Subject: Robot vehicle for our kiwifruit blocks

We manage pergola kiwifruit orchards and can't find enough people for pollination and bin work. We need a driverless four-wheel vehicle with a bin lift and a swappable implement, supplied first with a pollination sprayer. We would take three a year. This is a premium machine: reliability comes before price.

The flowers hang 1.55 to 1.9 m above the ground. Driving straight, the vehicle may be 2.4 m wide, and 4.3 m long with a bin. It has to turn round inside a 7.5 m circle without tearing the grass. Empty, with bin and sprayer, it should weigh no more than 1300 kg.

It carries 1000 kg: a full bin of 400 kg and 600 kg on the deck. It drives at 10 km/h, climbs 10 degrees fully loaded, and keeps all four wheels driving with one front wheel in a 250 mm rut. Leave 150 mm under the chassis. Our blocks have no mains power, and a shift is four hours.

Bins are 1200 mm square, on three runners 150 mm high. One stands at each side and one in the middle. The vehicle should pick a bin off the ground by itself and carry it 250 mm up. Include one bin with each vehicle. If a hose or the power fails, the bin must stay up.

Implements need 600 W at 24 V, 200 l/min of air at 6 bar, and Ethernet. The sprayer should treat a strip a metre wide in one pass, aim at single flowers, and keep its nozzles within 300 mm of them.

People work around it. They must be able to stop it from the front, from either side and by radio. It lives in rain, mud and pollen slurry, at up to 35 °C.

---

**What the numbers ask for**

I take 2000 kg as the loaded mass. On 10 degrees the slope pulls 2000 × 9.81 × sin 10° = 3.4 kN, and rolling on soft grass at 8% adds 1.55 kN. That is 4.95 kN at the ground. On 740 mm tyres it comes to 458 N m a wheel with four driven, or 916 N m with two.

**The bin sets the track**

A bin hung behind the rear wheels is the obvious layout. Its middle would be almost a metre behind the axle, the machine would be about 4.8 m long, and a full bin would take some 145 kg off the front wheels. I put the bin between the rear wheels instead. There can then be no rear axle, so each rear wheel hangs on an outrigger. The outriggers stand 1240 mm apart, and each wheel drive needs 300 mm from there to the wheel's middle, so the track is 1840 mm. The price is a tight entry: 11 mm a side at the drum covers' screw heads.

**Turning on the grass**

Skid steering tears turf. Ordinary steering, with the inner wheel at 40 degrees, needs a circle of more than 11 m on the 2670 mm wheelbase. I give each front wheel its own upright steering motor, with 170 degrees each way. The vehicle can then turn about the middle of its rear wheels. The bumper is the farthest point, 3.22 m out, which makes a 6.45 m circle.

A turning tyre sweeps a radius of about 390 mm. Parallel rails at the rear's width would stand only 215 mm from the steering axis, so the rails close in by 12.7 degrees a side towards the nose.

Each leg reaches over its tyre, so the steering axis passes through the tyre's middle. The motor then only scrubs the contact patch: 0.7 × 5 kN × 0.1 m = 350 N m, against 470 rated. The leg clears the tyre by 17 mm, and packed mud may drag there; if it does in a mud test, the leg needs a scraper.

**Ruts without springs**

A 250 mm rut tilts the front axle by 7.8 degrees. A rigid frame would lift a wheel, and springs would let the deck and nozzles sway. I hang the front beam on one 40 mm pin with 10 degrees each way. Rubber buffers end the travel, and steel stops take over one degree later.

**Wheel drives**

Each wheel sits on a bought 96 V, 6.4 kW gearmotor with a 40:1 gearbox, rated at 825 N m. Two of them would fall short of the 916 N m, so all four wheels are driven. At 71.7 rpm they give 10 km/h on the tyres' free radius. A loaded tyre rolls on less, so I let them turn at up to 73.3 rpm; at 825 N m that takes 6.3 of their 6.4 kW. The gearbox bearings carry the wheel, and the gearbox bolts into a welded drum whose seat is faced and bored after welding.

**Frame**

At three a year no press tool or casting pattern pays. The frame is laser-cut, folded and welded sheet, powder coated. The rails are 3 mm S235 channels, 190 × 105 mm, closed by 2 mm S355 webs. A tonne at mid-wheelbase gives 9.81 × 1000 × 2.67 / 4 = 6.5 kN m. Half of that on a modulus of about 82 cm³, net of a screw hole, is 40 MPa, or 80 MPa in a 2 g bump, against 235. The front beam, the outrigger plates and each leg's top, cheeks and belly are S355. Bores that must line up are machined or reamed after welding.

**Power**

Four hours at 10 km/h on the flat take about 1.6 kN × 2.78 m/s / 0.8 × 4 h = 22 kWh. Batteries alone would need about 76 of the 3 kg cells I have in mind, and there is no mains to refill them. I use 30 cells (8.6 kWh) for peaks, and a 16.5 kW petrol engine that drives a 14 kW generator and an air compressor.

One toothed belt joins the three. At 23 m/s it pulls 16.5 kW / 23 = 717 N. With a service factor of 1.6 it must be rated for 26.4 kW. I choose a carbon-cord belt 36 mm wide and expect 35 kW, which the supplier must confirm. The generator has to back off when the compressor pumps at full power. The tank takes about 50 l up to its side filler, and full power burns about 7 l an hour.

**Lifting the bin**

Implements need air anyway, so air lifts the bin too, and no hydraulic oil comes near fruit. Two forks pass between the runners. Four 500 mm links keep them level, and two 100 mm cylinders lift them. Full bin and carriage weigh about 475 kg, or 4.7 kN, and the cylinders push 2 × 4.7 kN at 6 bar. With 80 mm bores 77% of the force would be used up, with little left for friction.

The stroke is 320 mm. At the bottom the forks are 20 mm clear of a standing bin's floor, and at the top its runners are about 300 mm up. A check valve screwed into each cylinder's port holds the load if a hose bursts. The folded S355 towers reach an estimated 127 MPa standing and 254 MPa at 2 g, against 355; this is still to be tested.

**Sprayer**

Two heads of twenty nozzles, at 25 mm pitch, ride on profile rails. Self-locking 750 N actuators lift about 14 kg each. Stereo cameras look up 250 mm ahead of the nozzles, which leaves a quarter of a second at 1 m/s. The nozzle tips travel from 1.37 to 1.67 m.

**Stops, wiring and heat**

Stop buttons sit on the nose, on the tank's outer side and on a post at the left rear. With the radio and the battery monitor they open two channels of a safety relay. It disables the motor controllers, drops the brakes, centres the lift valves and cuts the ignition and fuel.

The electronics lie in a closed cabinet between the rails, cooled by two filter fans. The front drives' cables run inside the beam, and those of the wheel motors then hang in free loops at the steering. The petrol hose has its own steel tube through the rail, away from the wiring.

**Assembly and service**

The frame is welded, machined and coated first. Then come the beam, the legs and the drives. The cylinders go in before the lift carriage, because the towers cover their foot pins; in service those pins come out with the lift up and propped. The cabinet, power unit, pods, tanks, wheels, hood and sprayer follow. The belt is laid on before its idler, so its cords are never levered over a flange.

**Check against the brief**

- Width: 2.18 m over the hard parts, from the left tyre to the right stop button. The front wheel motors' cable loops hang outside the tyres and may use up the 2.4 m; to be measured, and beyond 1.2 m from the middle they need a guide that holds them in.
- Length: met, 3.83 of 4.3 m with the lift at its lowest.
- Empty mass: met on paper. I budget 1002 kg, but a piece-by-piece estimate comes nearer 1150 kg, of 1300. To be weighed.
- Turning circle: met, 6.45 of 7.5 m. Turf wear is to be tested.
- Payload of 1000 kg: frame and lift are sized for it, to be load-tested. The tyres carry 650 kg each against an average of about 500 kg at the heavier estimate; weigh the right rear, which also carries the tanks. Its load on the slope has to be worked out too, and over 650 kg it needs a stronger tyre.
- Speed: at 73.3 rpm the tyres may roll on 362 mm, instead of their free 370, and still give 10 km/h; to be measured under load. The climb is met on torque, 458 of 825 N m, or 461 at the heavier estimate. Holding on the brakes is to be tested.
- Ruts: met, 7.8 of 10 degrees.
- Ground clearance: 167 mm under the corner plates on unloaded tyres, with the lift raised. The forks hang lower until then. If a full load flattens the tyres by over 17 mm, firmer ones are needed, and the turf test must be run on those, as they press harder on the grass; to be measured.
- Four-hour shift: met on fuel, 28 of 50 l even at full power, to be proved in work.
- Bin: one comes with each vehicle. Height met, about 300 mm up for the 250 asked. Picking one up unaided is to be tested: the entry has 11 mm a side, too little to back in blind, so a wide-angle camera on the tail plate looks back along the forks. The test has to include mud on its lens.
- Bin held on failure: valves provided, to be tested.
- Implement supply: air met, 300 l/min at 8 bar for 200 at 6, and Ethernet is there. 600 W draws 25 A. A 30 A blade fuse should run at 75% at most, 22.5 A, and a larger one would hardly blow, as the converter gives only 40 A. So an electronic 30 A breaker, rated for 85 °C, guards this supply; to be tested in a hot cabinet. To swap the sprayer, six screws, two plugs and an air coupling come undone.
- Canopy: met, 1.37 m with the heads down, under flowers at 1.55 m. Nozzle distance is 180 mm under the lowest flowers and 230 mm under the highest, of 300, but only once the heads have moved. At 25 mm/s their travel takes 12 s, and with them down the highest flowers are 530 mm away. The buyer has to say how much the height varies along a row; the actuators may have to be faster.
- Metre-wide strip: missed. The outer nozzles are 1131 mm apart, but 181 mm in the middle has none. It needs an offset second pass unless the spray spreads enough. A short third row of nozzles must fill the gap; where it hangs between the heads, and what lifts it, has to be worked out.
- Stops: met at the front, at both sides and by radio; the hand-held transmitter is supplied with each vehicle. There is no button at the rear.
- Weather and heat: to be tested. Cabinet seats may run 45 K over the air, so 80 °C on the hottest day, which every unit there has to be rated for. The belt's temperature, the pod gaskets' squeeze, the cable grips and the glue in the pods need checking, and coated plain steel will rust where it chips, so it needs touching up.
- Single flowers: each nozzle has its own valve; the aim is to be tested.
- Driverless work: missed. Two lidars and two computers are fitted, to be tested, but neither lidar acts on the safety relay and only the fork camera looks behind, so it could run someone down: safety scanners that watch all round, as the nose swings sideways in a turn, must open the stop circuit. Their places and fields have to be worked out from the stopping distance. While it backs onto a bin, the rear ones must let the bin pass but not a person; to be tested. The model below lacks these scanners and the third row of nozzles, and isn't released without them.
- Cost: not costed.

In a skid or a 2 g bump, the inside corner of each leg's knee and the tips of the outriggers' windows would reach yield locally in 4 mm plate. The leg cheeks and outrigger plates are therefore 6 mm, for at most a third less stress, as the sheets between them share the load; the gain is to be calculated. The 12 kg that thinner plates would save aren't worth a lost wheel, and the limit leaves 150 kg. Those places go on the inspection list. To spare the bin's entry, the outrigger plates take their extra thickness towards each other, and the links' rear ends are narrow enough to fit between them. At 6 mm the plates hold the screws of the rear drum covers, link pins and mudguards in threads of their own.

design.py (build123d, millimetres) builds the pieces and their assembly, and ends with product, the parts list, where each made piece names the folder of its shop programs. Its other words: bodies: what moves as one, the first standing still; joins: how the copies of a body hold; joints: a tree, each at 0 in the pose drawn; stops: copies that meet at the end of a range; loops: pins that close a linkage; couples: gears, screws, belts and cables; rolls: how it runs on the floor; cables: drawn only; order: each copy with the way it comes from, and how far; show: about six seconds of the product at work; along: threaded on before the wire is fixed; carries: the load of its use; yearly: how many are made in a year; spec: the ratings, loads, sizes and flows of such a product; drives: what moves each axis; tools: tool points with their payload. Part 1 of 7:

FILE: design.py
"""Kiwifruit orchard robot: a petrol-electric four-wheel platform with a bin lift and a two-headed pollination module."""
import math
from collections import defaultdict
from functools import cache

from build123d import *


X, Y, Z = Vector(1, 0, 0), Vector(0, 1, 0), Vector(0, 0, 1)  # right, forward, up
SIDES = {"left": -1, "right": 1}
CLEAR = {3: 3.2, 4: 4.5, 5: 5.5, 6: 6.6, 8: 9, 10: 11, 12: 13.5}  # clearance holes
PITCH = {3: 0.5, 4: 0.7, 5: 0.8, 6: 1, 8: 1.25, 10: 1.5, 12: 1.75}
CLINCH = {4: (5.4, 7.9, 2), 5: (6.4, 8.7, 2), 6: (8.7, 11, 4)}  # clinch nuts: shank, body, height
RIVET_NUT = {5: (7, 10, 2, 17, (5.5, 15)), 6: (9, 13, 1.5, 14, (7.5, 14))}  # hole, head, its height, depth, and where the thread lies
SHEET, PLATE, THICK, THIN, FIT_UP = 3, 4, 6, 2, 0.3  # steel of the weldments (thick for leg cheeks and outrigger plates), and the play of what is welded into a hole

# Wheels: 29 x 12.5-15 tyres on steel rims, six M12 studs
TRACK, WHEELBASE = 1840, 2670
TYRE_R, TYRE_W, CARCASS_R, LUGS = 370, 315, 342, 18
RIM_R, RIM_W, RIM_LIP_R, RIM_DISC, RIM_WINDOWS = 190, 270, 207, 6, 10

# Gearmotors, along their axis from the output face: flange, stud circle, spigot, pilot, screw circle, mounting flange
WHEEL_FACE = dict(flange=200, studs=170, spigot=(90, 30), pilot=205, screws=230, seat=252)
STEER_FACE = dict(flange=150, studs=110, spigot=(60, 8), pilot=170, screws=195, seat=215, dowel=10)
STUDS, STUD_L, GEARBOX_SCREWS = 6, 26, 8
SEAT_AT, MOTOR_AT, MOTOR_END, MOTOR_D, MOTOR_FINS, JOURNAL_D = 130, 167, 277, 255, 30, 100
DRUM_D, DRUM_END, RING_T = 320, 300, 8
SEAT_STOCK, RING_PROUD = 2, 3  # the gearbox seats are faced and bored after welding; the drive ring is centred in its drum
DRUM_START, DOWEL_AT, STEER_DOWEL_HOLE = SEAT_AT - RING_T + RING_PROUD, 30, 10.2
COVER_D, COVER_CIRCLE, COVER_SCREWS = 360, 342, 6
MOTOR_SOCKET_AT, MOTOR_SOCKET_R, MOTOR_PLUG, PLUG_NOSE_R = 263, 118, (44, 56, 32), 154  # a wheel motor's plug goes on through the drum's mouth
PLUG_INSERT, PLUG_EAR_T, PLUG_SCREW_PITCH = (32, 44, 12), 4, 70
DRUM_NOTCH, DRUM_DRAIN = (30, 255, DRUM_END), (5, 175, 189)  # degrees wide, and from where to where along the axis
DRUM_VENT = (106, 175, 209)  # over the rear motors' fins

# Chassis
DECK, BELLY = 360, 170
TAIL_Y, NOSE_Y, HALF_TAIL, TAPER, RAIL_W = 755, 2850, 705, 12.7, 105
CROSS_Y, BEARER_Y, BULKHEAD_Y, BEARER_W, BULKHEAD_LIP = 860, 1890, 2013, 60, 28
CORNER_PLATE = [(695, 752), (666, 886), (650, 897), (610, 887), (603, 833), (568, 833), (553, 818), (553, 779), (580, 752)]  # notched round the lid
NOSE_HALF, NOSE_T, NOSE_NOTCH, NOSE_SLOTS = 305, 8, (320, 38), (-130, 0, 130)
PAD, PAD_T, PAD_IN = 50, 10, 53  # tapped pads on the rails, and how far in from the outer face
MOUNT_Y, MOUNT_D, MOUNT_H = (2160, 2550), 40, 30  # engine mounts
CABLE_Z, GROMMET_ALONG, GROMMET_HOLE, TAIL_HOLE_X = 265, (170, 300, 425, 1425), 40, 660  # cable ways
LARGE_HOLE, STRIP_HOLE, HEAD_HOLE, SHELF_HOLE = 60, 20, 20, 14  # cable ways
GLAND_X, PHASE_GLANDS, CHARGE_GLAND = (35, 100, 165, 230), [(-132, 210), (-67, 210)], (67, 210)
CONDUIT, CONDUIT_BEND, CONDUIT_IN, CONDUIT_Z, CONDUIT_OUT = (16, 1.5), 50, 22, 205, 1520  # the fuel hose's own steel tube through the right rail
FAN, FAN_HOLE, FAN_PITCH, FAN_X, EXIT_FILTER, EXIT_Y = (150, 20, 60), 118, 124, 130, (140, 12), 1930  # cabinet air
LID_IN, LID_SCREW_IN, LID_Y, LID_T = 85, 95, (836, 2012), 3
FOAM_T, GASKET_T = 3, RIVET_NUT[5][2]  # free, and squeezed by a third: the lids stop on the rivet nuts' heads
HATCH_AT, HATCH, HATCH_LAP = (280, 1735), (146, 180), 18
LID_POST_AT, LID_POST_D, LID_POST_THREAD = (160, 1352), 12, 15  # the posts under the lid's middle screws

# Outriggers
OUTRIGGER_IN, OUTRIGGER_RISE, OUTRIGGER_R, STRIP_L = 620, 8, 185, (613.8, 639)  # both strips run up to the motor drum
STRIP_HOLE_AT, HORN_STRIP = 540, (60, 360, 170)  # the strip that ties the plates beside the tank: its ends and its distance from the hub
TRUSS = [[(452, 380), (704, 346), (540, 240)], [(432, 366), (520, 226), (320, 254)], [(676, 304), (566, 220), (738, 196)],
         [(408, 386), (205, 414), (298, 270)], [(174, 756), (10, 590), (78, 585)]]
TANK_PADS, TANK_PAD, TANK_PAD_T = [(165, 660), (215, 520)], 36, 15
TANK_ARM_END, TANK_ARM_H, TANK_ARM_W, TANK_FOOT, TANK_FOOT_Y, TANK_FOOT_X = 1055, (185, 40), 48, (40, 25), 728, (790, 1020)

# Front beam
ROCK_Z, ROCK_RANGE, ROCK_PIN = 500, 10, 40
BEAM_W, BEAM_TOP, BEAM_UNDER, BEAM_END_D, BEAM_RING_T = 120, 948, 832, 240, 10
SKIRT_TOP, SKIRT_H, SKIRT_RISE, SKIRT_T = BEAM_TOP - BEAM_RING_T, (91, 33), (32, 95), 5  # its lower edge rises between these angles from the beam
BEAM_BACK = [(141, 590), (625, BEAM_TOP)]  # corners of the upper and lower edges: x, z
BEAM_BELLY = [(261, 442), (677, BEAM_UNDER), (760, BEAM_UNDER)]
BEAM_WINDOWS = [[(622, 896), (476, 788), (580, 795)], [(582, 764), (461, 757), (440, 632)], [(385, 725), (235, 615), (330, 565)]]
BEAM_RIB_BACK, BEAM_RIB_HOLE, DOUBLER_X = [(3.2, 5.2), (4.1, 2.7)], 64, 712  # ribs across the kinks, by how far they stand back from the corners, and a plate under the slots
BEAM_SLOT, BEAM_SLOT_AT = (56, 30), (760, 28)
ROCK_TUBE_D, ROCK_TUBE_L, ROCK_PLATE_T, ROCK_PLATE_GAP, BUFFER_X = 70, 126, 10, 150, 215
ROCK_STOP_X, ROCK_STOP_H, BUFFER_TRAVEL = 192, 30, 1  # the beam lands on a steel stop so many degrees after it meets its buffer
ROCK_BOSS_D, ROCK_BORE, ROCK_COLLAR, ROCK_WINDOW_Z, BEAM_HOLE_X = 60, 40.1, 9.5, (197, 330), 105
STEER_RANGE, STOP_R, STOP_T, DOG = 170, 88, 15, (25, 16, 26)
STEER_CLOCK, MOTOR_GLANDS = 135, [(131, 40, z) for z in (38, 74)]  # how the steering motors' terminal boxes are turned, and their glands
GUARD_X, GUARD_TOP, GUARD_W, GUARD_T = -200, 1215, 60, 6
RUB_BAR, RUB_BAR_X = (12, 120), 680  # the motor cable's loop lies on these at full lock

# Steering legs, outboard along +x from the steering axis
LEG_TOP, LEG_TOP_T, LEG_HALF, LEG_ARM_Z = BEAM_TOP - SEAT_AT, 10, 100, 757
LEG_NOSE, LEG_NOSE_R, LEG_CABLE_Z, LEG_HOLE, SOCKET_D = (60, 120), 50, 780, 30, 28
LEG_OUT, LEG_IN, LEG_KNEE_Z, LEG_KNEE_X, LEG_FLARE = -200, PLATE - DRUM_END, 700, -215, (166, 400)
LEG_SLOT, LEG_SLOT_AT, LEG_HOLES = (68, 22), (-217, 753), [(-136, 785), (-222, 700)]
MUDGUARD_R, MUDGUARD_W, MUDGUARD_ARC = 400, 300, (18, 72)

# Bin lift: a parallelogram, drawn with its links LINK_DROOP below level
LINK_L, LINK_DROOP, PIVOT_Y, PIVOT_Z, LINK_SPACING = 500, 15, 205, 785, 175
LINK_W, LINK_R, LINK_BOSS_D, LINK_BOSS_L = 56, (30, 42), (45, 70), (69.4, 64)  # rear end, front end
LIFT_PIN, PIN_HOLE, STUB_D = 20, 20.2, 40
BUSH = {20: (23, 16.5, 30, 1.5), 40: (44, 26, 53, 2)}  # by bore: outside, length, flange, wall
CIRCLIP = (37.5, 1.75, 4.4, 6)  # DIN 471 for 40: groove, thickness, width, lug
FLAG_REACH, FLAG_T, FOOT_FLAG = {20: 34, 40: 55}, 4, 20  # the flags that keep the pins
TOWER_X, TOWER_W, TOWER_BACK, TOWER_FRONT, TOWER_FOOT = 352, 137, -63, 40, -535
TOWER_KNEE, TOWER_TOE = -325, 12  # the flanks keep their depth down to the fork cheeks, and taper from there to the foot
EAR, EAR_R, FOOT_PIN, LUG_T, LUG_GAP = (10, 362), 27, (720, 315), 8, 26
CROSS_TUBE_D, CROSS_TUBE_WALL, CROSS_TUBE_END, STUB_COLLAR, STUB_PLUG, STUB_FLOAT = 70, 3, 618, 9.3, 20, 2.5
FORK, FORK_L, FORK_HEEL, HEEL_T, FORK_GRIP = (80, 50), 1140, -26, 6, (1000, 60, 3)
FORK_CHEEK_T, FORK_CHEEK = 5, (320, 150)  # its reach along the fork and up the tower
CYLINDER_BORE, CYLINDER_STROKE, CYLINDER_CLOSED, CYLINDER_CAP, ROD_D = 100, 320, 643, 115, 25  # ISO 15552
REAR_CLEVIS, PORT_THREAD, PORT_IN = (110, 60, 21), (20.955, 1.814), 22  # ISO 15552 MP2: over its lugs, between them, their radius; G1/2 ports
EAR_SPACER = (35, 20.5, 9)  # outside, bore, length: two of them centre the clevis in its tower, with 1 of play
PORT_VALVE_Z, PORT_VALVE_REACH, PILOT_REACH = 19, 34, 22  # the height of its hose ports, and how far they stand out

# Bin
BIN_W, BIN_Y, BIN_FLOOR, BOARD_T, BOARD_GAP = 1200, (-580, 620), 190, 20, 4
BOARD_H, MID_BOARD_H, BIN_POST, BIN_CAP, FLOOR_BOARDS, FLOOR_BOARD_W = 140, 186, 90, (100, 18), 6, 190
NAIL_PILOT = 2.2
RUNNER, RUNNER_X, BATTEN, BATTEN_X = (50, 150), 545, 70, 430
LABEL_RAIL, LABEL_Z = (555, 42), (333, 536)
BIN_COVER_HALF, BIN_COVER_RISE, BIN_COVER_Y = 540, 55, (260, 440, 490)

# Tank housing, which is the fuel tank, and the air tank on it
TANK_X, TANK_T, TANK_WALL_T, TANK_LID_Z, TANK_CHEEK_Z = (720, 1060), 3, 5, 880, 1020
TANK_BELLY = [(-215, 885), (-215, 770), (215, 770), (425, 520), (425, 385)]  # y, z
TANK_FRONT = [(428, 385), (790, 385), (790, 620), (735, TANK_CHEEK_Z)]
AIR_TANK_D, AIR_TANK_X, AIR_TANK_Z, AIR_TANK_Y, AIR_TANK_DOME, BAND_Y = 290, 910, 1048, (-205, 700), 60, (0, 500)
FILLER_AT, FILLER_CUP, RECEIVER_AT, RECEIVER, VALVE_AT = (600, 790), (140, 28), (944, 790), (175, 170, 70), (330, 950)
DUMP_VALVE_AT, FUEL_THREAD, FUEL_BOSS, FUEL_COCK_L, FUEL_VALVE_L = (30, 950), 14, (18, 14), 40, 52
WELL_Y, AIR_DRAIN_Y, AIR_DRAIN_BOSS, WELL_OUTLET = -70, -110, (24, 12), 30  # the fuel ends at this wall; behind it an open well takes the air tank's drain cock and the rain
HAND_HOLE, HAND_HOLE_AT, WELL_CABLE_AT = (110, 75), (-140, 828), (-185, 850)
BREATHER_AT = (760, 420)  # it stays clear of a full tank's petrol on any slope up to 45 degrees
SIGNAL_AT, SIGNAL_Z, SIGNAL_D, SIGNAL_TIER, SHELF_T, SHELF_Y = (-650, 20, 595), 945, 70, 50, 6, (-20, 130)

# Battery pods and operator's box; distances along the rail count from its rear end
POD_L, POD_W, POD_Z, POD_MID, POD_LIP, POD_LAP = 1080, 250, 178, 925, 21, 22
CELL, CELLS, TERMINALS, TERMINAL_H, CELL_LINK_T = (61, 218, 143), 15, 82, 5, 3
CELL_PAD, TERMINAL_GUARD, POD_RIM, POD_DRAIN = (6, 4), (960, 140, 1), 20, 6
BOX_MID, BOX, BOX_Z, BOX_OPENING = 195, (340, 130, 172), 268, (288, 128)
ISOLATOR_D, ISOLATOR_DEPTH, ISOLATOR_POSTS, ISOLATOR_EARS = 56, 60, 34, 98

# The rear stop buttons stand over the rear wheels, at hand height for someone who walks beside the robot or works at the bin
STATION, STATION_EARS, STATION_AT, STOP_POST, STOP_PAD = (72, 72, 56), [(-48, 0), (48, 0)], (-675, 105, 960), (25, 2), (116, 50)  # the left one, on its post
TANK_BUTTON_AT = (-130, 915)  # the right one, in the tank's cheek

# Hood, by its inner surface, and the bumper
HOOD_T, HOOD_REAR_Y, HOOD_TOP, HOOD_SHOULDER, HOOD_CREASE, HOOD_FOOT = 1.5, 2118, 1018, 900, 807, 406
HOOD_HALF = {HOOD_FOOT: 420, HOOD_SHOULDER: 612, HOOD_TOP: 535}
HOOD_TOP_Y, HOOD_TOP_FRONT, BROW, NOSE_SLOPE, HOOD_NOTCH = 2262, 443, (283, 2785, 906), 1.5, (205, 985)
BEAM_NOTCH = [(487, 655), (335, 888), (445, 980), (534, 832)]  # x, z
BUMPER_D, BUMPER_WALL, BUMPER_X, BUMPER_Z, BUMPER_FOOT_T = 76.1, 2.9, 233, (235, 712), 6  # DN 65 pipe
HOOP_GAP = 3  # between the bumper and the sheet round it
BUMPER_BEND = 63.5  # EN 10253 elbows, type 2D
GRILLE_Z, GRILLE_HEX, GRILLE_PITCH = (345, 616), 19, 23
LIDAR_Z, LIDAR_BACK, LIDAR_NOTCH = 338, 11, (124, 226, 328)  # set back into the grille, behind the bumper's nose; the notch's width, head and sill
PANEL_SLOPE, PANEL_HALF, PANEL_T = [(2048, DECK), (2114, 490)], 215, 3
BELT_GUARD_Z, BELT_GUARD_FRONT, BELT_GUARD_WING, BELT_GUARD_GAP = 840, 2225, 345, 3  # the panel's top returns over the belt and the compressor's pulley
PANEL_EAR_Z = (400, 476)  # an ear at each side of the slope closes the wedge between it and the hood
SILENCER_AT, SILENCER = (2147, 932), (150, 385)

# Power unit: the shafts lie along y, at x, z
BED_T, ENGINE_FACE_Y, BELT_Y, COMPRESSOR_X, COMPRESSOR_SEAT = 6, 2215, 2146, -230, 176
BELT_L, BELT_W, BELT_T, BELT_PITCH, BELT_CORD = 1440, 36, 3, 8, 0.8  # Poly Chain GT Carbon 8MGT; its cords run this far over the pulleys' tips
SHAFTS = {"Engine": (170, 541), "Generator": (-190, 541), "Compressor": (COMPRESSOR_X, 745)}
SHAFT_D, KEY, SHAFT_L, PULLEY_L, ENGINE_FOOT_T = 28, (8, 7, 32), 73, 64, 14
TEETH, FACE_SCREWS = {"Engine": 48, "Generator": 40, "Compressor": 56}, {"Engine": 165, "Generator": 165, "Compressor": 110}
IDLER_AT, IDLER_TEETH, JACK_LUG, JACK_DROP = (0, 752), 30, (30, 22, 12), 52
COOLER, COOLER_AT = (240, 70, 160), (-205, 2462)

# Cabinet: length, width, height, and places on the tray
TRAY_Y, TRAY_Z, TRAY_T, TRAY_IN, TRAY_BEARER_Y, TRAY_BEARER, UNIT_FOOT = (865, 1855), 182, 4, 125, (1075, 1680), (640, 20), 8
SINK_L, SINK_BASE, SINK_FIN, SINK_FINS = 182, 6, (1.5, 42), 30  # the heat sink under the generator's controller
SINK_AT = (-FAN_X, CROSS_Y + 2 + SINK_L / 2, SINK_BASE + SINK_FIN[1])  # the left fan blows between its fins
CONTROLLER, CONTROLLER_AT = (227, 168, 78), [(-385, 960), (385, 960), (-285, 1385), (285, 1385), (-245, 1585), (245, 1585), SINK_AT]
COMPUTER, COMPUTER_AT = (220, 170, 70), [(-170, 1768), (130, 960)]
CONVERTER, CONVERTER_AT = (200, 130, 70), [(-340, 1180), (340, 1180)]
CONTACTOR, CONTACTOR_AT, MODULE_SWITCH_AT, FUSE, FUSE_AT = (90, 70, 80), (80, 1385), (20, 1774), (130, 50, 50), (-80, 1385)
NETWORK, NETWORK_AT, PANEL_IO_AT = (150, 90, 40), (0, 1585), (0, 1480)
BREAKER, BREAKER_AT = (90, 50, 60), (-123, 1461)  # for the module's 24 V
FORK_CAMERA, FORK_CAMERA_EARS, FORK_CAMERA_Z = (50, 44, 36), [(-36, 0), (36, 0)], 205  # on the tail plate, between the fans
MONITOR_AT, BATTERY_SWITCH_AT, BUS_BAR, BUS_STUDS, BUS_BAR_AT = (-80, 1295), (80, 1290), (270, 40, 40), 6, [(-305, 1273), (305, 1273)]
BOARD, BOARD_HOLE_IN, BOARD_PROP, PCB_T, STANDOFF_H = (150, 100), 5, -8.5, 1.6, 10
BOARD_PLUGS, PLUG_H = {"supply": (-45, -42), "stop": (-22, -42), "bus": (-45, 42), "inputs": (15, -42), "outputs": (25, 42)}, 10
RELAY_BOARD_AT, ENGINE_BOARD_AT = [(-110, 1180), (110, 1180)], (170, 1774)
FUSE_BLOCK, FUSE_WAYS, FUSE_BLOCK_AT = (160, 56, 40), 8, [(-400, 1079), (400, 1079)]  # 24 V and 12 V
FUSE_HOLDER, FUSE_HOLDER_AT = (24, 90, 58), (15, 1290)  # for the battery monitor
SAFETY_RELAY, SAFETY_RELAY_AT, STOP_STRIP, STOP_WAYS, STOP_STRIP_AT = (100, 56, 80), (66, 1079), (164, 56, 36), 6, (204, 1079)

# Pollination module; a head's pieces count x from its middle
PROFILE, SLOT_LIP, BAR_Y = 40, 4.3, (1380, 1620)  # 40 series, slot 8
BASE_T, BASE_Y, BASE_HALF, BASE_LIP, BASE_WINDOW = 5, (1289, 1660), (710, 500), 80, ((170, 430), (1420, 1580))
HEAD_X, POST_X, POST_Y, POST_TOP = 328, 155, 1300, 1200
HEAD_W, HEAD_D, HEAD_Z, HEAD_SHOULDER, HEAD_KEEL, HEAD_T, HEAD_MID = 610, 110, (1215, 1370), 1326, 250, 2.5, 1266
HEAD_RANGE, GUIDE_L, GUIDE_Z, GUIDE_H, GUIDE_HOLES, GUIDE_PITCH, BLOCK_Z = (-10, 290), 400, 900, 30, 7, 60, 760  # size 20 rails
SLIDE_HALF, SLIDE_Z, SLIDE_T, SLIDE_REACH, CAMERA_Z = 212, (715, 1305), 4, 330, 1090
ACTUATOR_Z, ACTUATOR_CLOSED, CLEVIS, CLEVIS_GAP, CLEVIS_FLOOR = 1170, 405, (44, 22, 47), 20.4, 22
NOZZLES, NOZZLE_PITCH, MANIFOLD, GALLERY_D, MANIFOLD_L, MANIFOLD_LIP = 20, 25, 25, 12, 540, (14, 10)
FLUSH_THREAD, FLUSH_DEPTH, FLUSH_NOTCH = 14, 14, 24  # a plug at each end of the gallery
LIGHT_BAR, LIGHT_Y, CAMERA, CAMERA_BASELINE = (540, 70, 70), (1455, 1675), (260, 90, 60), 170
BRACE, BRACE_ENDS = (30, 6), [(680, 455), (HEAD_X + POST_X + PROFILE / 2, 1175)]
STRUT, BAR_WALL, SLEEVE_D = [(697, 640), (1590, 1640)], 3, 14  # its ends on the post and on the base
PIPE_CLAMP, PIPE_CLAMP_Z = (59, 30, 42), (530, 660)  # DIN 3015
MAST_D, MAST_BEND, MAST = 30, 90, [(HEAD_X - POST_X, 505), (HEAD_X - POST_X, 700), (42, 1112)]  # x, z
DRIVER, SPRAY_BOX, SPRAY_BOX_Z = (108, 96, 45), (235, 210, 95), 1075
POT_AT, POT = (0, 1520), (200, 270)

# Screws: standard, thread, length
CAP, BUTTON = "ISO4762", "ISO7380"
SCREWS = {"Unit screw": (CAP, 4, 12), "Heat sink screw": (CAP, 4, 60), "Board screw": (CAP, 3, 6), "Terminal screw": (BUTTON, 8, 12), "Engine bolt": (CAP, 10, 35),
          "Driver screw, nylon patch": (BUTTON, 5, 10)}  # liquid thread lock would crack the valve drivers' polycarbonate boxes
SCREWS |= {f"{name}, thread lock": size for name, size in {
    "Gearbox screw": (CAP, 10, 20), "Machine screw": (CAP, 10, 20), "Tank screw": (CAP, 10, 16), "Tank foot screw": (CAP, 10, 25), "Bumper screw": (CAP, 8, 16), "Bed screw": (CAP, 8, 12), "Post screw": (CAP, 8, 20), "Module screw": (CAP, 8, 55), "Jack screw": (CAP, 8, 55),
    "Drum cover screw": (CAP, 6, 12), "Guard screw": (CAP, 6, 16), "Tray screw": (CAP, 6, 12), "Clevis screw": (CAP, 6, 12), "Clevis pin": (CAP, 6, 45), "Strut screw": (CAP, 6, 25),
    "Device screw": (CAP, 5, 12), "Guide screw": (CAP, 5, 20), "Slot screw": (CAP, 5, 16), "Block screw": (CAP, 5, 10), "Clamp screw": (CAP, 5, 50),
    "Band screw": (BUTTON, 8, 16), "Bracket screw": (BUTTON, 6, 10), "Flag screw": (BUTTON, 6, 12), "Lid screw": (BUTTON, 5, 16), "Head screw": (BUTTON, 5, 10), "Cap screw": (BUTTON, 4, 8)}.items()}


def sin(a):
    return math.sin(math.radians(a))


def cos(a):
    return math.cos(math.radians(a))


def tan(a):
    return math.tan(math.radians(a))


def steps(first, last, count):
    return [first + (last - first) * k / (count - 1) for k in range(count)]


def ring(d, count, first=0):
    return [(d / 2 * cos(first + 360 * k / count), d / 2 * sin(first + 360 * k / count)) for k in range(count)]


def corners(dx, dy, x=0, y=0):
    return [(x + i * dx / 2, y + j * dy / 2) for i in (-1, 1) for j in (-1, 1)]


def evenly(half):
    """The outline that half and its image across x = 0 make."""
    return [*half, *[(-p[0], *p[1:]) for p in reversed(half)]]


def place(at, z=Z, x=None):
    return Location(Plane(Vector(at), x_dir=x, z_dir=Vector(z)))


def axis_of(at):
    return Plane(at).z_dir


def sided(side, at):
    """A place on the right, or its image on the left for a piece that is even about its own x = 0."""
    if side > 0:
        return at
    plane, image = Plane(at), lambda v: Vector(-v.X, v.Y, v.Z)
    return place(image(plane.origin), image(plane.z_dir), -image(plane.x_dir))


def both(places):
    return [sided(side, at) for side in (-1, 1) for at in places]


def rounded(points, radii):
    """The flat face through points, each corner rounded to its radius."""
    ends = []
    for a, p, b, r in zip([points[-1], *points], points, [*points[1:], points[0]], radii):
        u, v = (a - p).normalized(), (b - p).normalized()
        half = u.get_angle(v) / 2
        ends.append((p + u * (r / tan(half)), p + (u + v).normalized() * (r / sin(half) - r), p + v * (r / tan(half))) if r else (p, None, p))
    edges = [Edge.make_three_point_arc(*corner) for corner in ends if corner[1] is not None]
    edges += [Edge.make_line(a[2], b[0]) for a, b in zip(ends, [*ends[1:], ends[0]]) if (a[2] - b[0]).length > 1e-6]
    return Face(Wire(edges))


def shape_of(points, r=0):
    return rounded([Vector(p[0], p[1]) for p in points], [p[2] if len(p) > 2 else r for p in points])


def outline(points, r=0, mode=Mode.ADD):
    """Sketches a polygon; a third number rounds that corner, r the others."""
    add(shape_of(points, r), mode=mode)


def window(points, r=0):
    outline(points, r, Mode.SUBTRACT)


def holes(points, d):
    with Locations(*points):
        Circle(d / 2, mode=Mode.SUBTRACT)


def drill(places, d, depth=20):
    """Holes under places, along their axes."""
    with Locations(*places):
        Cylinder(d / 2, depth, align=(Align.CENTER, Align.CENTER, Align.MAX), mode=Mode.SUBTRACT)


def boss(places, d, height):
    with Locations(*places):
        Cylinder(d / 2, height, align=(Align.CENTER, Align.CENTER, Align.MIN))


def block(x, y, z, r=0, mode=Mode.ADD):
    """A box between the limits x, y and z, its upright edges rounded to r."""
    extrude(rounded([Vector(x[i], y[j], z[0]) for i, j in ((0, 0), (1, 0), (1, 1), (0, 1))], [r] * 4), z[1] - z[0], dir=Z, mode=mode)


def span(size, middle=0):
    return middle - size / 2, middle + size / 2


def spun(section, mode=Mode.ADD):
    """Revolves a section of (radius, z) about z."""
    revolve(Plane.XZ * shape_of(section), Axis.Z, mode=mode)


def hexagon(across, z0, z1, mode=Mode.ADD):
    extrude(Pos(0, 0, z0) * shape_of(ring(across / cos(30), 6)), z1 - z0, dir=Z, mode=mode)


def fold(t, r, toward, *faces):
    """Sheet t thick on faces (corners x, y, z and, if rounded, a radius), lying on the side of the first that toward names.
    Each further face is bent from the earlier one whose edge it shares, to the inside radius r (one for all, or one for each)."""
    flats = [[Vector(p[:3]) for p in face] for face in faces]
    turns = [sum((a.cross(b) for a, b in zip(f, [*f[1:], f[0]])), Vector()).normalized() for f in flats]
    ups, backs, bends = [turns[0] * math.copysign(1, turns[0].dot(toward))], [[0] * len(f) for f in flats], []

    def edge(k, i):
        return flats[k][i], flats[k][(i + 1) % len(flats[k])]

    def way(k, i):
        return (edge(k, i)[1] - edge(k, i)[0]).normalized()

    def shared(k, i, m, j):
        (a, b), e = edge(m, j), way(m, j)
        lo, hi = sorted((p - a).dot(e) for p in edge(k, i))
        return all((p - a).cross(e).length < 1e-4 for p in edge(k, i)) and min(hi, (b - a).length) - max(lo, 0) > 1

    for k in range(1, len(flats)):
        i, m, j = next((i, m, j) for m in range(k) for i in range(len(flats[k])) for j in range(len(flats[m])) if shared(k, i, m, j))
        out, on = way(m, j).cross(turns[m]), turns[k].cross(way(k, i))
        angle, pivot = out.get_angle(on), out.cross(on).normalized()
        radius = (r[k - 1] if isinstance(r, tuple) else r) + (t if on.dot(ups[m]) > 0 else 0)
        backs[k][i] = backs[m][j] = radius * tan(angle / 2)
        ups.append(ups[m].rotate(Axis((0, 0, 0), pivot), angle))
        bends.append((k, i, m, j, angle, pivot, pivot.cross(out) * radius))
    for k, flat in enumerate(flats):  # the flats end where their bends begin
        ways = [way(k, i) for i in range(len(flat))]
        flats[k] = [p + (ways[i] * backs[k][i - 1] - ways[i - 1] * backs[k][i]) / ways[i - 1].cross(ways[i]).dot(turns[k]) for i, p in enumerate(flat)]
    solids = []
    for k, i, m, j, angle, pivot, inward in bends:
        reach = [sorted(p.dot(pivot) for p in edge(*e)) for e in ((k, i), (m, j))]
        limits = max(reach[0][0], reach[1][0]), min(reach[0][1], reach[1][1])
        for n, e in ((k, i), (m, j)):  # a corner that barely passes the bend ends with it
            for c in (e, (e + 1) % len(flats[n])):
                past = min((limit - flats[n][c].dot(pivot) for limit in limits), key=abs)
                flats[n][c] += pivot * past * (abs(past) < 2.5)
        start = edge(m, j)[0]
        a, b = (start + pivot * (limit - start.dot(pivot)) for limit in limits)
        solids.append(Solid.revolve(rounded([a, b, b + ups[m] * t, a + ups[m] * t], [0] * 4), angle, Axis(a + inward, pivot)))
    solids += [Solid.extrude(rounded(flat, [p[3] if len(p) > 3 else 0 for p in face]), up * t) for flat, face, up in zip(flats, faces, ups)]
    add(solids[0].fuse(*solids[1:], tol=1e-4))


def strip(line, width, across):
    """The faces of a strip that follows a line of two coordinates, and spans width along the third, across (0, 1 or 2)."""
    at = lambda p, w: (*p[:across], w, *p[across:])
    return [[at(a, width[0]), at(b, width[0]), at(b, width[1]), at(a, width[1])] for a, b in zip(line, line[1:])]


def rail_x(y, inward=0):
    """Where the right rail's outer face, or a line so far inside it, crosses y."""
    return HALF_TAIL - (y - TAIL_Y) * tan(TAPER) - inward / cos(TAPER)


def between_rails(y0, y1, inward=RAIL_W):
    return evenly([(rail_x(y0, inward), y0), (rail_x(y1, inward), y1)])


def on_rail(along):
    """A frame on the floor under the right rail's outer face: y outward, x rearward."""
    return Pos(HALF_TAIL, TAIL_Y) * Rot(0, 0, TAPER) * Pos(0, along) * Rot(0, 0, -90)


def hood_side(y, z):
    return HOOD_HALF[HOOD_FOOT] + (HOOD_HALF[HOOD_SHOULDER] - HOOD_HALF[HOOD_FOOT]) * (z - HOOD_FOOT) / (HOOD_SHOULDER - HOOD_FOOT), y, z


def hood_slope(x, z):
    return x, HOOD_REAR_Y + (HOOD_TOP_Y - HOOD_REAR_Y) * (z - HOOD_CREASE) / (HOOD_TOP - HOOD_CREASE), z


def nose_y(z):
    return BROW[1] + (BROW[2] - z) / NOSE_SLOPE


def hood_cheek(x, z):
    return x, nose_y(z) - (x - BROW[0]), z


# Sizes and screw places that follow from those above; a screw's place is the seat of its head
WEB_MID = (DECK + BELLY) / 2
WEB_L = (NOSE_Y - TAIL_Y) / cos(TAPER) - 0.7
WEB = on_rail(WEB_L / 2 + RAIL_W * tan(TAPER) + 0.2) * Pos(0, THIN / 2 - RAIL_W, WEB_MID) * Rot(0, 0, 90)
GROMMETS = [on_rail(along) * place((0, -RAIL_W, CABLE_Z), -Y) for along in GROMMET_ALONG]
GLANDS = both([place((x, BULKHEAD_Y, CABLE_Z), Y) for x in GLAND_X]) + [place((x, BULKHEAD_Y, z), Y) for x, z in (*PHASE_GLANDS, CHARGE_GLAND)]
CONDUIT_PATH = [tuple((on_rail(along) * Pos(0, -inward, CONDUIT_Z)).position) for along, inward in ((-10, CONDUIT_IN), (CONDUIT_OUT, CONDUIT_IN), (CONDUIT_OUT, RAIL_W + 20))]
FANS, EXIT_FILTERS = [place((x, TAIL_Y - PLATE, WEB_MID), -Y, X) for x in span(2 * FAN_X)], [Pos(x, EXIT_Y, BELLY + THIN) for x in span(2 * FAN_X)]
FAN_SCREWS = corners(FAN_PITCH, FAN_PITCH)
FORK_CAMERA_AT = place((0, TAIL_Y - PLATE, FORK_CAMERA_Z), -Y, X)
PADS = {y: Pos(rail_x(y, PAD_IN), y, DECK + PAD_T) * Rot(0, 0, TAPER) for y in (*BAR_Y, *MOUNT_Y)} | {WHEELBASE: Pos(BUFFER_X, WHEELBASE, DECK + PAD_T) * Rot(0, 0, TAPER)}
LID_TOP = DECK + GASKET_T + LID_T
LID_ROWS = {LID_Y[0] + 10: 13, BEARER_Y - 13: 8, BEARER_Y + 13: 8, LID_Y[1] - 15: 4}
LID_SCREWS = [Pos(x, y, LID_TOP) for y, count in LID_ROWS.items() for x in steps(-rail_x(y, LID_SCREW_IN), rail_x(y, LID_SCREW_IN), count)]
LID_SCREWS += both([Pos(rail_x(y, LID_SCREW_IN), y, LID_TOP) for y in steps(LID_Y[0] + 10, BEARER_Y - 13, 11)[1:-1]])
LID_POSTS = both([Pos(*LID_POST_AT, LID_TOP)])
HATCH_SCREWS = corners(HATCH[0] - HATCH_LAP, HATCH[1] - HATCH_LAP)
TRAY_TOP = TRAY_Z + TRAY_T
TRAY_SCREWS = [Pos(x, y, TRAY_TOP) for y in TRAY_BEARER_Y for x in (-300, 0, 300)]
COVER_HOLES = ring(COVER_CIRCLE, COVER_SCREWS)
MOTOR_SOCKET, PLUG_SCREWS = Pos(MOTOR_SOCKET_R, 0, MOTOR_SOCKET_AT - MOTOR_AT), [Pos(0, y) for y in span(PLUG_SCREW_PITCH)]
OUTRIGGER_ROOT, OUTRIGGER_X = TAIL_Y - PLATE, (OUTRIGGER_IN + HALF_TAIL) / 2
OUTRIGGER_GAP = HALF_TAIL - OUTRIGGER_IN - 2 * THICK
PIVOTS = [(PIVOT_Y, PIVOT_Z), (PIVOT_Y, PIVOT_Z - LINK_SPACING)]
STRIP_CABLE = Pos(OUTRIGGER_X, OUTRIGGER_ROOT, DECK) * Rot(-OUTRIGGER_RISE, 0, 0) * Pos(0, -STRIP_HOLE_AT)
TANK_ARM_TOP = TANK_FRONT[0][1] - TANK_FOOT[1]
TANK_FOOT_SCREWS = [place((x, TANK_FOOT_Y, TANK_ARM_TOP - PLATE), -Z) for x in TANK_FOOT_X]
ROCK_PLATE_Y = (WHEELBASE - ROCK_PLATE_GAP / 2 - ROCK_PLATE_T, WHEELBASE + ROCK_PLATE_GAP / 2)
ROCK_BOSS_L, ROCK_GRIP = ROCK_COLLAR + ROCK_PLATE_T, ROCK_PLATE_GAP + 2 * ROCK_PLATE_T
ROCK_STOP = Pos(0, WHEELBASE, ROCK_Z) * Rot(0, ROCK_RANGE + BUFFER_TRAVEL, 0) * Pos(ROCK_STOP_X, 0, BEAM_BELLY[0][1] - ROCK_Z)
BEAM_CABLES = both([place((BEAM_HOLE_X, 0, BEAM_BELLY[0][1]), -Z)])
BEAM_SLOTS = [Pos(x, y, BEAM_TOP) for x, y in corners(2 * BEAM_SLOT_AT[0], 2 * BEAM_SLOT_AT[1])]
LEG_CABLE = place((LEG_NOSE[1], 0, LEG_CABLE_Z), X)
GUARD_SCREWS = corners(40, 32, GUARD_X - 50)
LIDAR_EARS, LIDAR_ON_GUARD = [(-44, 0), (44, 0)], (5, 0)
MUDGUARD_SCREWS = [(x, 785) for x in (-45, 0, 45)]
CARRIAGE = Pos(0, PIVOT_Y + LINK_L * cos(LINK_DROOP), PIVOT_Z - LINK_L * sin(LINK_DROOP))
EAR_PIN = (CARRIAGE.position.Y + EAR[0], CARRIAGE.position.Z + EAR[1])
CYLINDER_L = math.dist(EAR_PIN, FOOT_PIN)
FORK_Z = BIN_FLOOR - FORK_GRIP[2] - FORK[1] / 2 - CARRIAGE.position.Z
OUTER_TUBE_L = CROSS_TUBE_END - TOWER_X - TOWER_W / 2
LEG_UNDER = [(-150, LEG_ARM_Z), (LEG_OUT, LEG_KNEE_Z + 4), (LEG_OUT, LEG_KNEE_Z - 20)]  # the edge that faces the tyre
BIN_L, BIN_MID, BIN_WALL_H = BIN_Y[1] - BIN_Y[0], sum(BIN_Y) / 2, 2 * (BOARD_H + BOARD_GAP) + MID_BOARD_H
BIN_TOP = BIN_FLOOR + BOARD_T + BIN_WALL_H
LABEL_NAILS = [(side * (LABEL_RAIL[0] / 2 - 45), -11) for side in (-1, 1)]
BIN_COVER_NAILS = [(x, -465) for x in (-BATTEN_X, -250, 250, BATTEN_X)] + [(x, 465) for x in (-BATTEN_X, BATTEN_X)]
TANK_INSIDE = (TANK_X[0] + TANK_WALL_T, TANK_X[1] - TANK_T)
BAND_FOOT_Z, BAND_SCREWS = TANK_LID_Z + 12, [(0, -38), (0, 38)]
RECEIVER_SCREWS = [(side * (RECEIVER[0] / 2 + 9), z) for side in (-1, 1) for z in (25, 60)]
BREATHER, TANK_BUTTON, WELL_CABLE = Pos(*BREATHER_AT, TANK_LID_Z), place((TANK_X[1], *TANK_BUTTON_AT), X), place((TANK_X[0], *WELL_CABLE_AT), -X)
AIR_TANK = place((AIR_TANK_X, sum(AIR_TANK_Y) / 2, AIR_TANK_Z), -Y, X)
AIR_DRAIN = place((0, -AIR_TANK_D / 2 - AIR_DRAIN_BOSS[1], sum(AIR_TANK_Y) / 2 - AIR_DRAIN_Y), -Y, -Z)  # on the air tank
VALVE_SCREWS, SIGNAL_SCREWS = [(-52, 0), (52, 0)], [(0, -26), (0, 26)]
POD, OPERATOR = on_rail(POD_MID), on_rail(BOX_MID) * place((0, BOX[1], BOX_Z), Y, -X)
CELL_Z, CELL_ROW, CELL_STOP_X = POD_Z + THIN + CELL[2] / 2, CELLS * CELL[0], CELLS * CELL[0] / 2 + CELL_PAD[1]
OPERATOR_CABLE = OPERATOR * Pos(0, 0, -BOX[1])
POD_SCREWS = [place((x, THIN, 340), Y) for x in steps(-510, 510, 6)] + [place((x, THIN, 205), Y) for x in (-510, 510)]
POD_RIM_X = span(POD_L - POD_RIM)
POD_TOP_SCREWS = [Pos(x, -13, DECK) for x in steps(-500, 500, 5)]  # on the faces that take their rivet nuts
POD_SIDE_SCREWS = [place((x, POD_W, POD_Z + 13), Y) for x in steps(-510, 510, 6)]
POD_RIM_SCREWS = [Pos(0, POD_W - 35, DECK), *[place((0, POD_W, z), Y) for z in (262, 330)]]
POD_COVER_SCREWS = [at * Pos(0, 0, GASKET_T + THIN) for at in POD_TOP_SCREWS + POD_SIDE_SCREWS + [Pos(x, 0) * at for x in POD_RIM_X for at in POD_RIM_SCREWS]]
POD_CABLES = [place((side * 500, THIN, CABLE_Z), Y) for side in (-1, 1)]
CLAMP_SCREWS = [Pos(side * (CELL_STOP_X + 18), THIN + CELL[1] - 18, CELL_Z + CELL[2] / 2 + THIN) for side in (-1, 1)]
FACE_HOLES, FACE_TOP = corners(250, 150) + corners(312, 90) + [(0, y) for y in span(150)], GASKET_T + SHEET
BUTTONS, TOGGLES, ISOLATOR_AT = [(x, y) for x in (-62, -22) for y in (-40, 0, 40)], [(-124, -21), (-124, 21), (42, -40), (42, 0), (42, 40)], (106, 0)
ISOLATOR_SCREWS, ISOLATOR_TERMINALS = [(0, y) for y in span(ISOLATOR_EARS)], [place((0, y, -ISOLATOR_DEPTH), -Z, -X) for y in span(ISOLATOR_POSTS)]
HOOD_LEAN = (Vector(hood_side(0, HOOD_SHOULDER)) - Vector(hood_side(0, HOOD_FOOT))).normalized()
HOOD_OUT, HOOD_BRACKET_Y = Y.cross(HOOD_LEAN), 2245
HOOD_SCREWS = [place(Vector(hood_side(HOOD_BRACKET_Y + y, 445)) + HOOD_OUT * (HOOD_T + SHEET), HOOD_OUT) for y in (-28, 28)]
CHEEK = place(BROW, (NOSE_SLOPE, NOSE_SLOPE, 1), (0, 1, -NOSE_SLOPE))  # x runs down its front edge
CHEEK_TAB_AT, CHEEK_TAB_HOLES = 470, [(x, -22) for x in (-100, 0, 100)]
CHEEK_SCREWS = [CHEEK * Pos(CHEEK_TAB_AT + x, y, HOOD_T) for x, y in CHEEK_TAB_HOLES]
STOP_BUTTON = sided(-1, place(Vector(hood_cheek(385, 610)) + axis_of(CHEEK) * HOOD_T, axis_of(CHEEK)))
NOSE_RISE = NOSE_SLOPE / math.hypot(1, NOSE_SLOPE)  # height for a length along the nose
BUMPER_SCREWS = corners(104, 94)
LIDAR_BRACKET_SCREWS = [place((x, nose_y(GRILLE_Z[0]) + SHEET, 312), Y) for x in NOSE_SLOTS]
PANEL_SCREWS = both([Pos(345, 2031, DECK + PANEL_T)])
PANEL_WAY = Vector(0, PANEL_SLOPE[1][0] - PANEL_SLOPE[0][0], PANEL_SLOPE[1][1] - PANEL_SLOPE[0][1])
PANEL = place(Vector(0, *PANEL_SLOPE[0]) + PANEL_WAY / 2, X.cross(PANEL_WAY), X) * Pos(0, 0, PANEL_T)
SOCKETS, CHARGE_SOCKETS, SPARE_WAYS, COUPLINGS = ([(-x, y), (x, y)] for x, y in ((45, 0), (143, 0), (218, -28), (254, -28)))
BED_Z = DECK + PAD_T + MOUNT_H
BED_SCREWS = both([Pos(rail_x(y, PAD_IN), y, BED_Z + BED_T) for y in MOUNT_Y])
MACHINES = {name: place((x, ENGINE_FACE_Y, z), -Y, X) for name, (x, z) in SHAFTS.items()}  # z along the shaft, y up
ENGINE_BASE = BED_Z + BED_T - SHAFTS["Engine"][1]
ENGINE_FEET = [place((side * x, ENGINE_BASE + ENGINE_FOOT_T, z), Y) for side in (-1, 1) for x, z in ((140, -35), (190, -275))]
PULLEY_R = {name: teeth * BELT_PITCH / math.pi / 2 - BELT_CORD for name, teeth in (TEETH | {"Idler": IDLER_TEETH}).items()}  # Poly Chain GT 8M grooves
COOLER_SCREWS = [(x, 0) for x in span(COOLER[0] + 42)]
BELT_AT = span(BELT_W, ENGINE_FACE_Y - BELT_Y - BELT_W / 2)
BOARD_HOLES = [(x, y) for x in (*span(BOARD[0] - 2 * BOARD_HOLE_IN), BOARD_PROP) for y in span(BOARD[1] - 2 * BOARD_HOLE_IN)]
BASE_Z = DECK + PAD_T + PROFILE
BASE_TOP = BASE_Z + BASE_T
BASE_SCREWS = both([Pos(rail_x(y, PAD_IN), y, BASE_TOP) for y in BAR_Y])
POST_FRONT = POST_Y + PROFILE

POST_SCREWS = both([place((HEAD_X + i * POST_X + j * PROFILE / 2, POST_Y + PROFILE / 2, BASE_Z), -Z) for i in (-1, 1) for j in (-1, 1)])
GUIDE_X, SLIDE_Y = POST_X + PROFILE / 2, POST_FRONT + GUIDE_H
HEAD_Y, ACTUATOR_Y = SLIDE_Y - HEAD_D / 2, (POST_Y + SLIDE_Y) / 2
ACTUATOR_FOOT_Z = ACTUATOR_Z - ACTUATOR_CLOSED + HEAD_RANGE[0]
BLOCK_HOLES, CLEVIS_HOLES = corners(32, 36), (-15, 15)
BLOCK_SCREWS = [place((side * GUIDE_X + x, SLIDE_Y + SLIDE_T, BLOCK_Z + z), Y) for side in (-1, 1) for x, z in BLOCK_HOLES]
HEAD_SCREWS = [place((x, SLIDE_Y + SLIDE_T, z), Y) for x, z in corners(200, 45, 0, HEAD_MID)]
HEAD_CLEVIS_SCREWS = [place((x, SLIDE_Y + SLIDE_T, ACTUATOR_Z), Y) for x in CLEVIS_HOLES]
FOOT_CLEVIS_SCREWS = [place((x, POST_Y - SLIDE_T, ACTUATOR_FOOT_Z), -Y) for x in CLEVIS_HOLES]
TIE_SCREWS = [place((x, POST_Y - SLIDE_T, z), -Y) for x, z in corners(2 * POST_X - PROFILE, 50, 0, ACTUATOR_FOOT_Z)]
CAP_SCREWS = [place((x, HEAD_Y + side * (HEAD_D / 2 + THIN), HEAD_Z[1] - 13), Y * side) for side in (-1, 1) for x in (-270, 0, 270)]
NOZZLE_X = steps(*span((NOZZLES - 1) * NOZZLE_PITCH), NOZZLES)
NOZZLE_TIPS, NOZZLE_SEATS = ([place((x, 0, up * MANIFOLD / 2), Z * up) for x in NOZZLE_X] for up in (1, -1))
MANIFOLD_INLET, GALLERY_Z = place((0, -MANIFOLD / 2, 0), -Y), HEAD_Z[1] - MANIFOLD / 2
FLUSH_PLUGS = [place((side * MANIFOLD_L / 2, 0, 0), X * side) for side in (-1, 1)]
MANIFOLD_SCREWS = [(x, (MANIFOLD + MANIFOLD_LIP[0]) / 2) for x in steps(*span(MANIFOLD_L - 40), 3)]
DRIVER_AT = place((0, SLIDE_Y - HEAD_D, HEAD_MID + 4), -Y, X)
DRIVER_SCREWS = [(-64, 20), (64, 20)]
CAMERA_Y = sum(LIGHT_Y) / 2
LIGHT_SCREWS, CAMERA_SCREWS = [(side * (LIGHT_BAR[0] / 2 + 17), 0) for side in (-1, 1)], [(side * (CAMERA[0] / 2 + 12), 0) for side in (-1, 1)]
CAMERA_TRAY_SCREWS = [Pos(x, y, CAMERA_Z + 5) for y in LIGHT_Y for x, _ in LIGHT_SCREWS] + [Pos(x, CAMERA_Y, CAMERA_Z + 5) for x, _ in CAMERA_SCREWS]
PIPE_CLAMPS = [place((MAST[0][0], POST_Y, z), -Y, X) for z in PIPE_CLAMP_Z]
PIPE_CLAMP_SCREWS = [Pos(x, 0, PIPE_CLAMP[2]) for x in span(PROFILE)]
STRUT_X = HEAD_X - POST_X + PROFILE / 2
STRUT_SCREWS, STRUT_FOOT = [place((0, POST_FRONT + BRACE[1], STRUT[0][0] - z), Y) for z in (12, 37)], Pos(0, BAR_Y[1], BASE_TOP + BRACE[1])
HEAD_HOSE = place((-70, -25, HEAD_Z[0]), -Z)
BRACE_L = math.dist(*BRACE_ENDS)
SPRAY_BOX_SCREWS, POT_SCREWS = corners(2 * POST_X - PROFILE, 150), ring(POT[0] + 26, 3, -90)


def unit_holes(size):
    return corners(size[0] - 16, size[1] - 16)


def on_tray(spot):
    """The foot of a unit in the cabinet; a third number lifts it off the tray."""
    return Vector(spot) + Z * TRAY_TOP


def way_x(size, ways):
    """The middles of the ways of a fuse block or terminal strip."""
    return steps(*span((size[0] - 44) * (ways - 1) / ways), ways)


CABINET = {"Motor controller": (CONTROLLER, CONTROLLER_AT), "Computer": (COMPUTER, COMPUTER_AT), "24 V converter": (CONVERTER, CONVERTER_AT[:1]),
           "12 V converter": (CONVERTER, CONVERTER_AT[1:]), "Contactor": (CONTACTOR, [CONTACTOR_AT, MODULE_SWITCH_AT]), "Main fuse": (FUSE, [FUSE_AT]), "Network switch": (NETWORK, [NETWORK_AT]),
           "Panel input module": (NETWORK, [PANEL_IO_AT]), "Battery monitor": (NETWORK, [MONITOR_AT]), "Bus bar": (BUS_BAR, BUS_BAR_AT), "Battery contactor": (CONTACTOR, [BATTERY_SWITCH_AT]),
           "24 V fuse block": (FUSE_BLOCK, FUSE_BLOCK_AT[:1]), "12 V fuse block": (FUSE_BLOCK, FUSE_BLOCK_AT[1:]), "Safety relay": (SAFETY_RELAY, [SAFETY_RELAY_AT]), "Stop terminal strip": (STOP_STRIP, [STOP_STRIP_AT]),
           "Module breaker": (BREAKER, [BREAKER_AT])}
FUSE_HOLDER_HOLES = [(0, y) for y in span(FUSE_HOLDER[1] - 16)]
UNIT_SCREWS = [Pos(on_tray(spot)) * Pos(u, v, UNIT_FOOT) for size, spots in CABINET.values() for spot in spots if spot != SINK_AT for u, v in unit_holes(size)]
UNIT_SCREWS += [Pos(on_tray(FUSE_HOLDER_AT)) * Pos(u, v, UNIT_FOOT) for u, v in FUSE_HOLDER_HOLES]
SINK_SCREWS = [Pos(on_tray(SINK_AT)) * Pos(u, v, UNIT_FOOT) for u, v in unit_holes(CONTROLLER)]
SINK_PITCH = 2 * unit_holes(CONTROLLER)[-1][0] / (SINK_FINS - 2)  # the screws pass down the outermost gaps
SINK_FIN_X = steps(*span((SINK_FINS - 1) * SINK_PITCH), SINK_FINS)
STANDOFFS = [Pos(x + u, y + v, TRAY_TOP) for x, y in (*RELAY_BOARD_AT, ENGINE_BOARD_AT) for u, v in BOARD_HOLES]


# ---- Chassis: folded and welded sheet
def side_rail(side):
    ends = (TAIL_Y, NOSE_Y)
    web = [(rail_x(y), y, z) for y, z in zip((*ends, *ends[::-1]), (BELLY, BELLY, DECK, DECK))]
    flanges = [[(rail_x(y, inward), y, z) for y, inward in zip((*ends, *ends[::-1]), (0, 0, RAIL_W, RAIL_W))] for z in (BELLY, DECK)]
    with BuildPart() as rail:
        fold(SHEET, SHEET, -X, web, *flanges)
        drill([at for at in LID_SCREWS if at.position.X > rail_x(at.position.Y, RAIL_W)], RIVET_NUT[5][0])
        drill([POD * at for at in POD_TOP_SCREWS], RIVET_NUT[5][0], SHEET)
        drill([POD * at for at in POD_SCREWS], CLINCH[6][0], THIN + SHEET)
        drill(PANEL_SCREWS[1:], CLINCH[6][0], PANEL_T + SHEET)
        drill(PADS.values(), CLEAR[10])
        drill([POD * at for at in POD_CABLES], GROMMET_HOLE + 8)
        if side > 0:
            drill([OPERATOR_CABLE], LARGE_HOLE)
    return rail.part if side > 0 else mirror(rail.part, Plane.YZ)


def make_right_rail():
    return side_rail(1)


def make_left_rail():
    return side_rail(-1)


def make_rail_web():
    with BuildPart() as web:
        with BuildSketch(Plane.YZ):
            Rectangle(WEB_L, DECK - BELLY - 2 * SHEET)
            holes([((WEB.inverse() * at).position.Y, CABLE_Z - WEB_MID) for at in GROMMETS], GROMMET_HOLE)
            holes([((WEB.inverse() * Pos(CONDUIT_PATH[-1])).position.Y, CONDUIT_Z - WEB_MID)], CONDUIT[0] + FIT_UP)  # the conduit's way out; in the left rail, a vent
        extrude(amount=THIN / 2, both=True)
    return web.part


def make_floor():
    with BuildPart() as floor:
        with BuildSketch():
            outline(between_rails(TAIL_Y, NOSE_Y))
            holes([(0, y) for y in (2300, 2670, 2800)], 20)  # drains
            holes([(at.position.X, EXIT_Y) for at in EXIT_FILTERS], FAN_HOLE)
            holes([(at.position.X + x, EXIT_Y + y) for at in EXIT_FILTERS for x, y in FAN_SCREWS], CLEAR[5])
        extrude(amount=THIN)
    return floor.part


def make_tail_plate():
    with BuildPart() as plate:
        with BuildSketch(Plane.XZ):
            Rectangle(2 * HALF_TAIL, DECK - BELLY)
            holes([(side * TAIL_HOLE_X, 0) for side in (-1, 1)], LARGE_HOLE)
            holes([(rail_x(TAIL_Y - PLATE / 2, CONDUIT_IN), CONDUIT_Z - WEB_MID)], CONDUIT[0] + 1.5)
            holes([(x, 0) for x in span(2 * FAN_X)], FAN_HOLE)
            holes([(x + u, v) for x in span(2 * FAN_X) for u, v in FAN_SCREWS], 5)
            holes([(0, FORK_CAMERA_Z - WEB_MID)], HEAD_HOLE)
            holes([(x, FORK_CAMERA_Z - WEB_MID + y) for x, y in FORK_CAMERA_EARS], 5)
        extrude(amount=PLATE)
    return plate.part


def make_fuel_conduit():
    """Seamless, and open only to the air behind the tail plate and in the nose: a leak can't reach the wiring."""
    return bent_tube(CONDUIT_PATH, CONDUIT_BEND, *CONDUIT)


def make_corner_plate():
    with BuildPart() as plate:
        with BuildSketch():
            outline(CORNER_PLATE, 2)
        extrude(amount=SHEET / 2, both=True)
    return plate.part


def make_cross_member():
    half = rail_x(CROSS_Y, RAIL_W)
    with BuildPart() as member:
        fold(SHEET, SHEET, -Z, [(x, y, DECK) for x, y in between_rails(TAIL_Y, CROSS_Y)], [(x, CROSS_Y, z) for x, z in evenly([(half, BELLY + THIN), (half, DECK)])])
        drill(LID_SCREWS[1:LID_ROWS[LID_Y[0] + 10] - 1], RIVET_NUT[5][0], LID_TOP - DECK + SHEET)
        drill([place((FAN_X, CROSS_Y, WEB_MID), Y)], FAN_HOLE)
        block(span(2 * SINK_FIN_X[-1], SINK_AT[0]), (CROSS_Y - SHEET, CROSS_Y), (TRAY_TOP, TRAY_TOP + SINK_FIN[1]), mode=Mode.SUBTRACT)  # the air's way into the heat sink
    return member.part
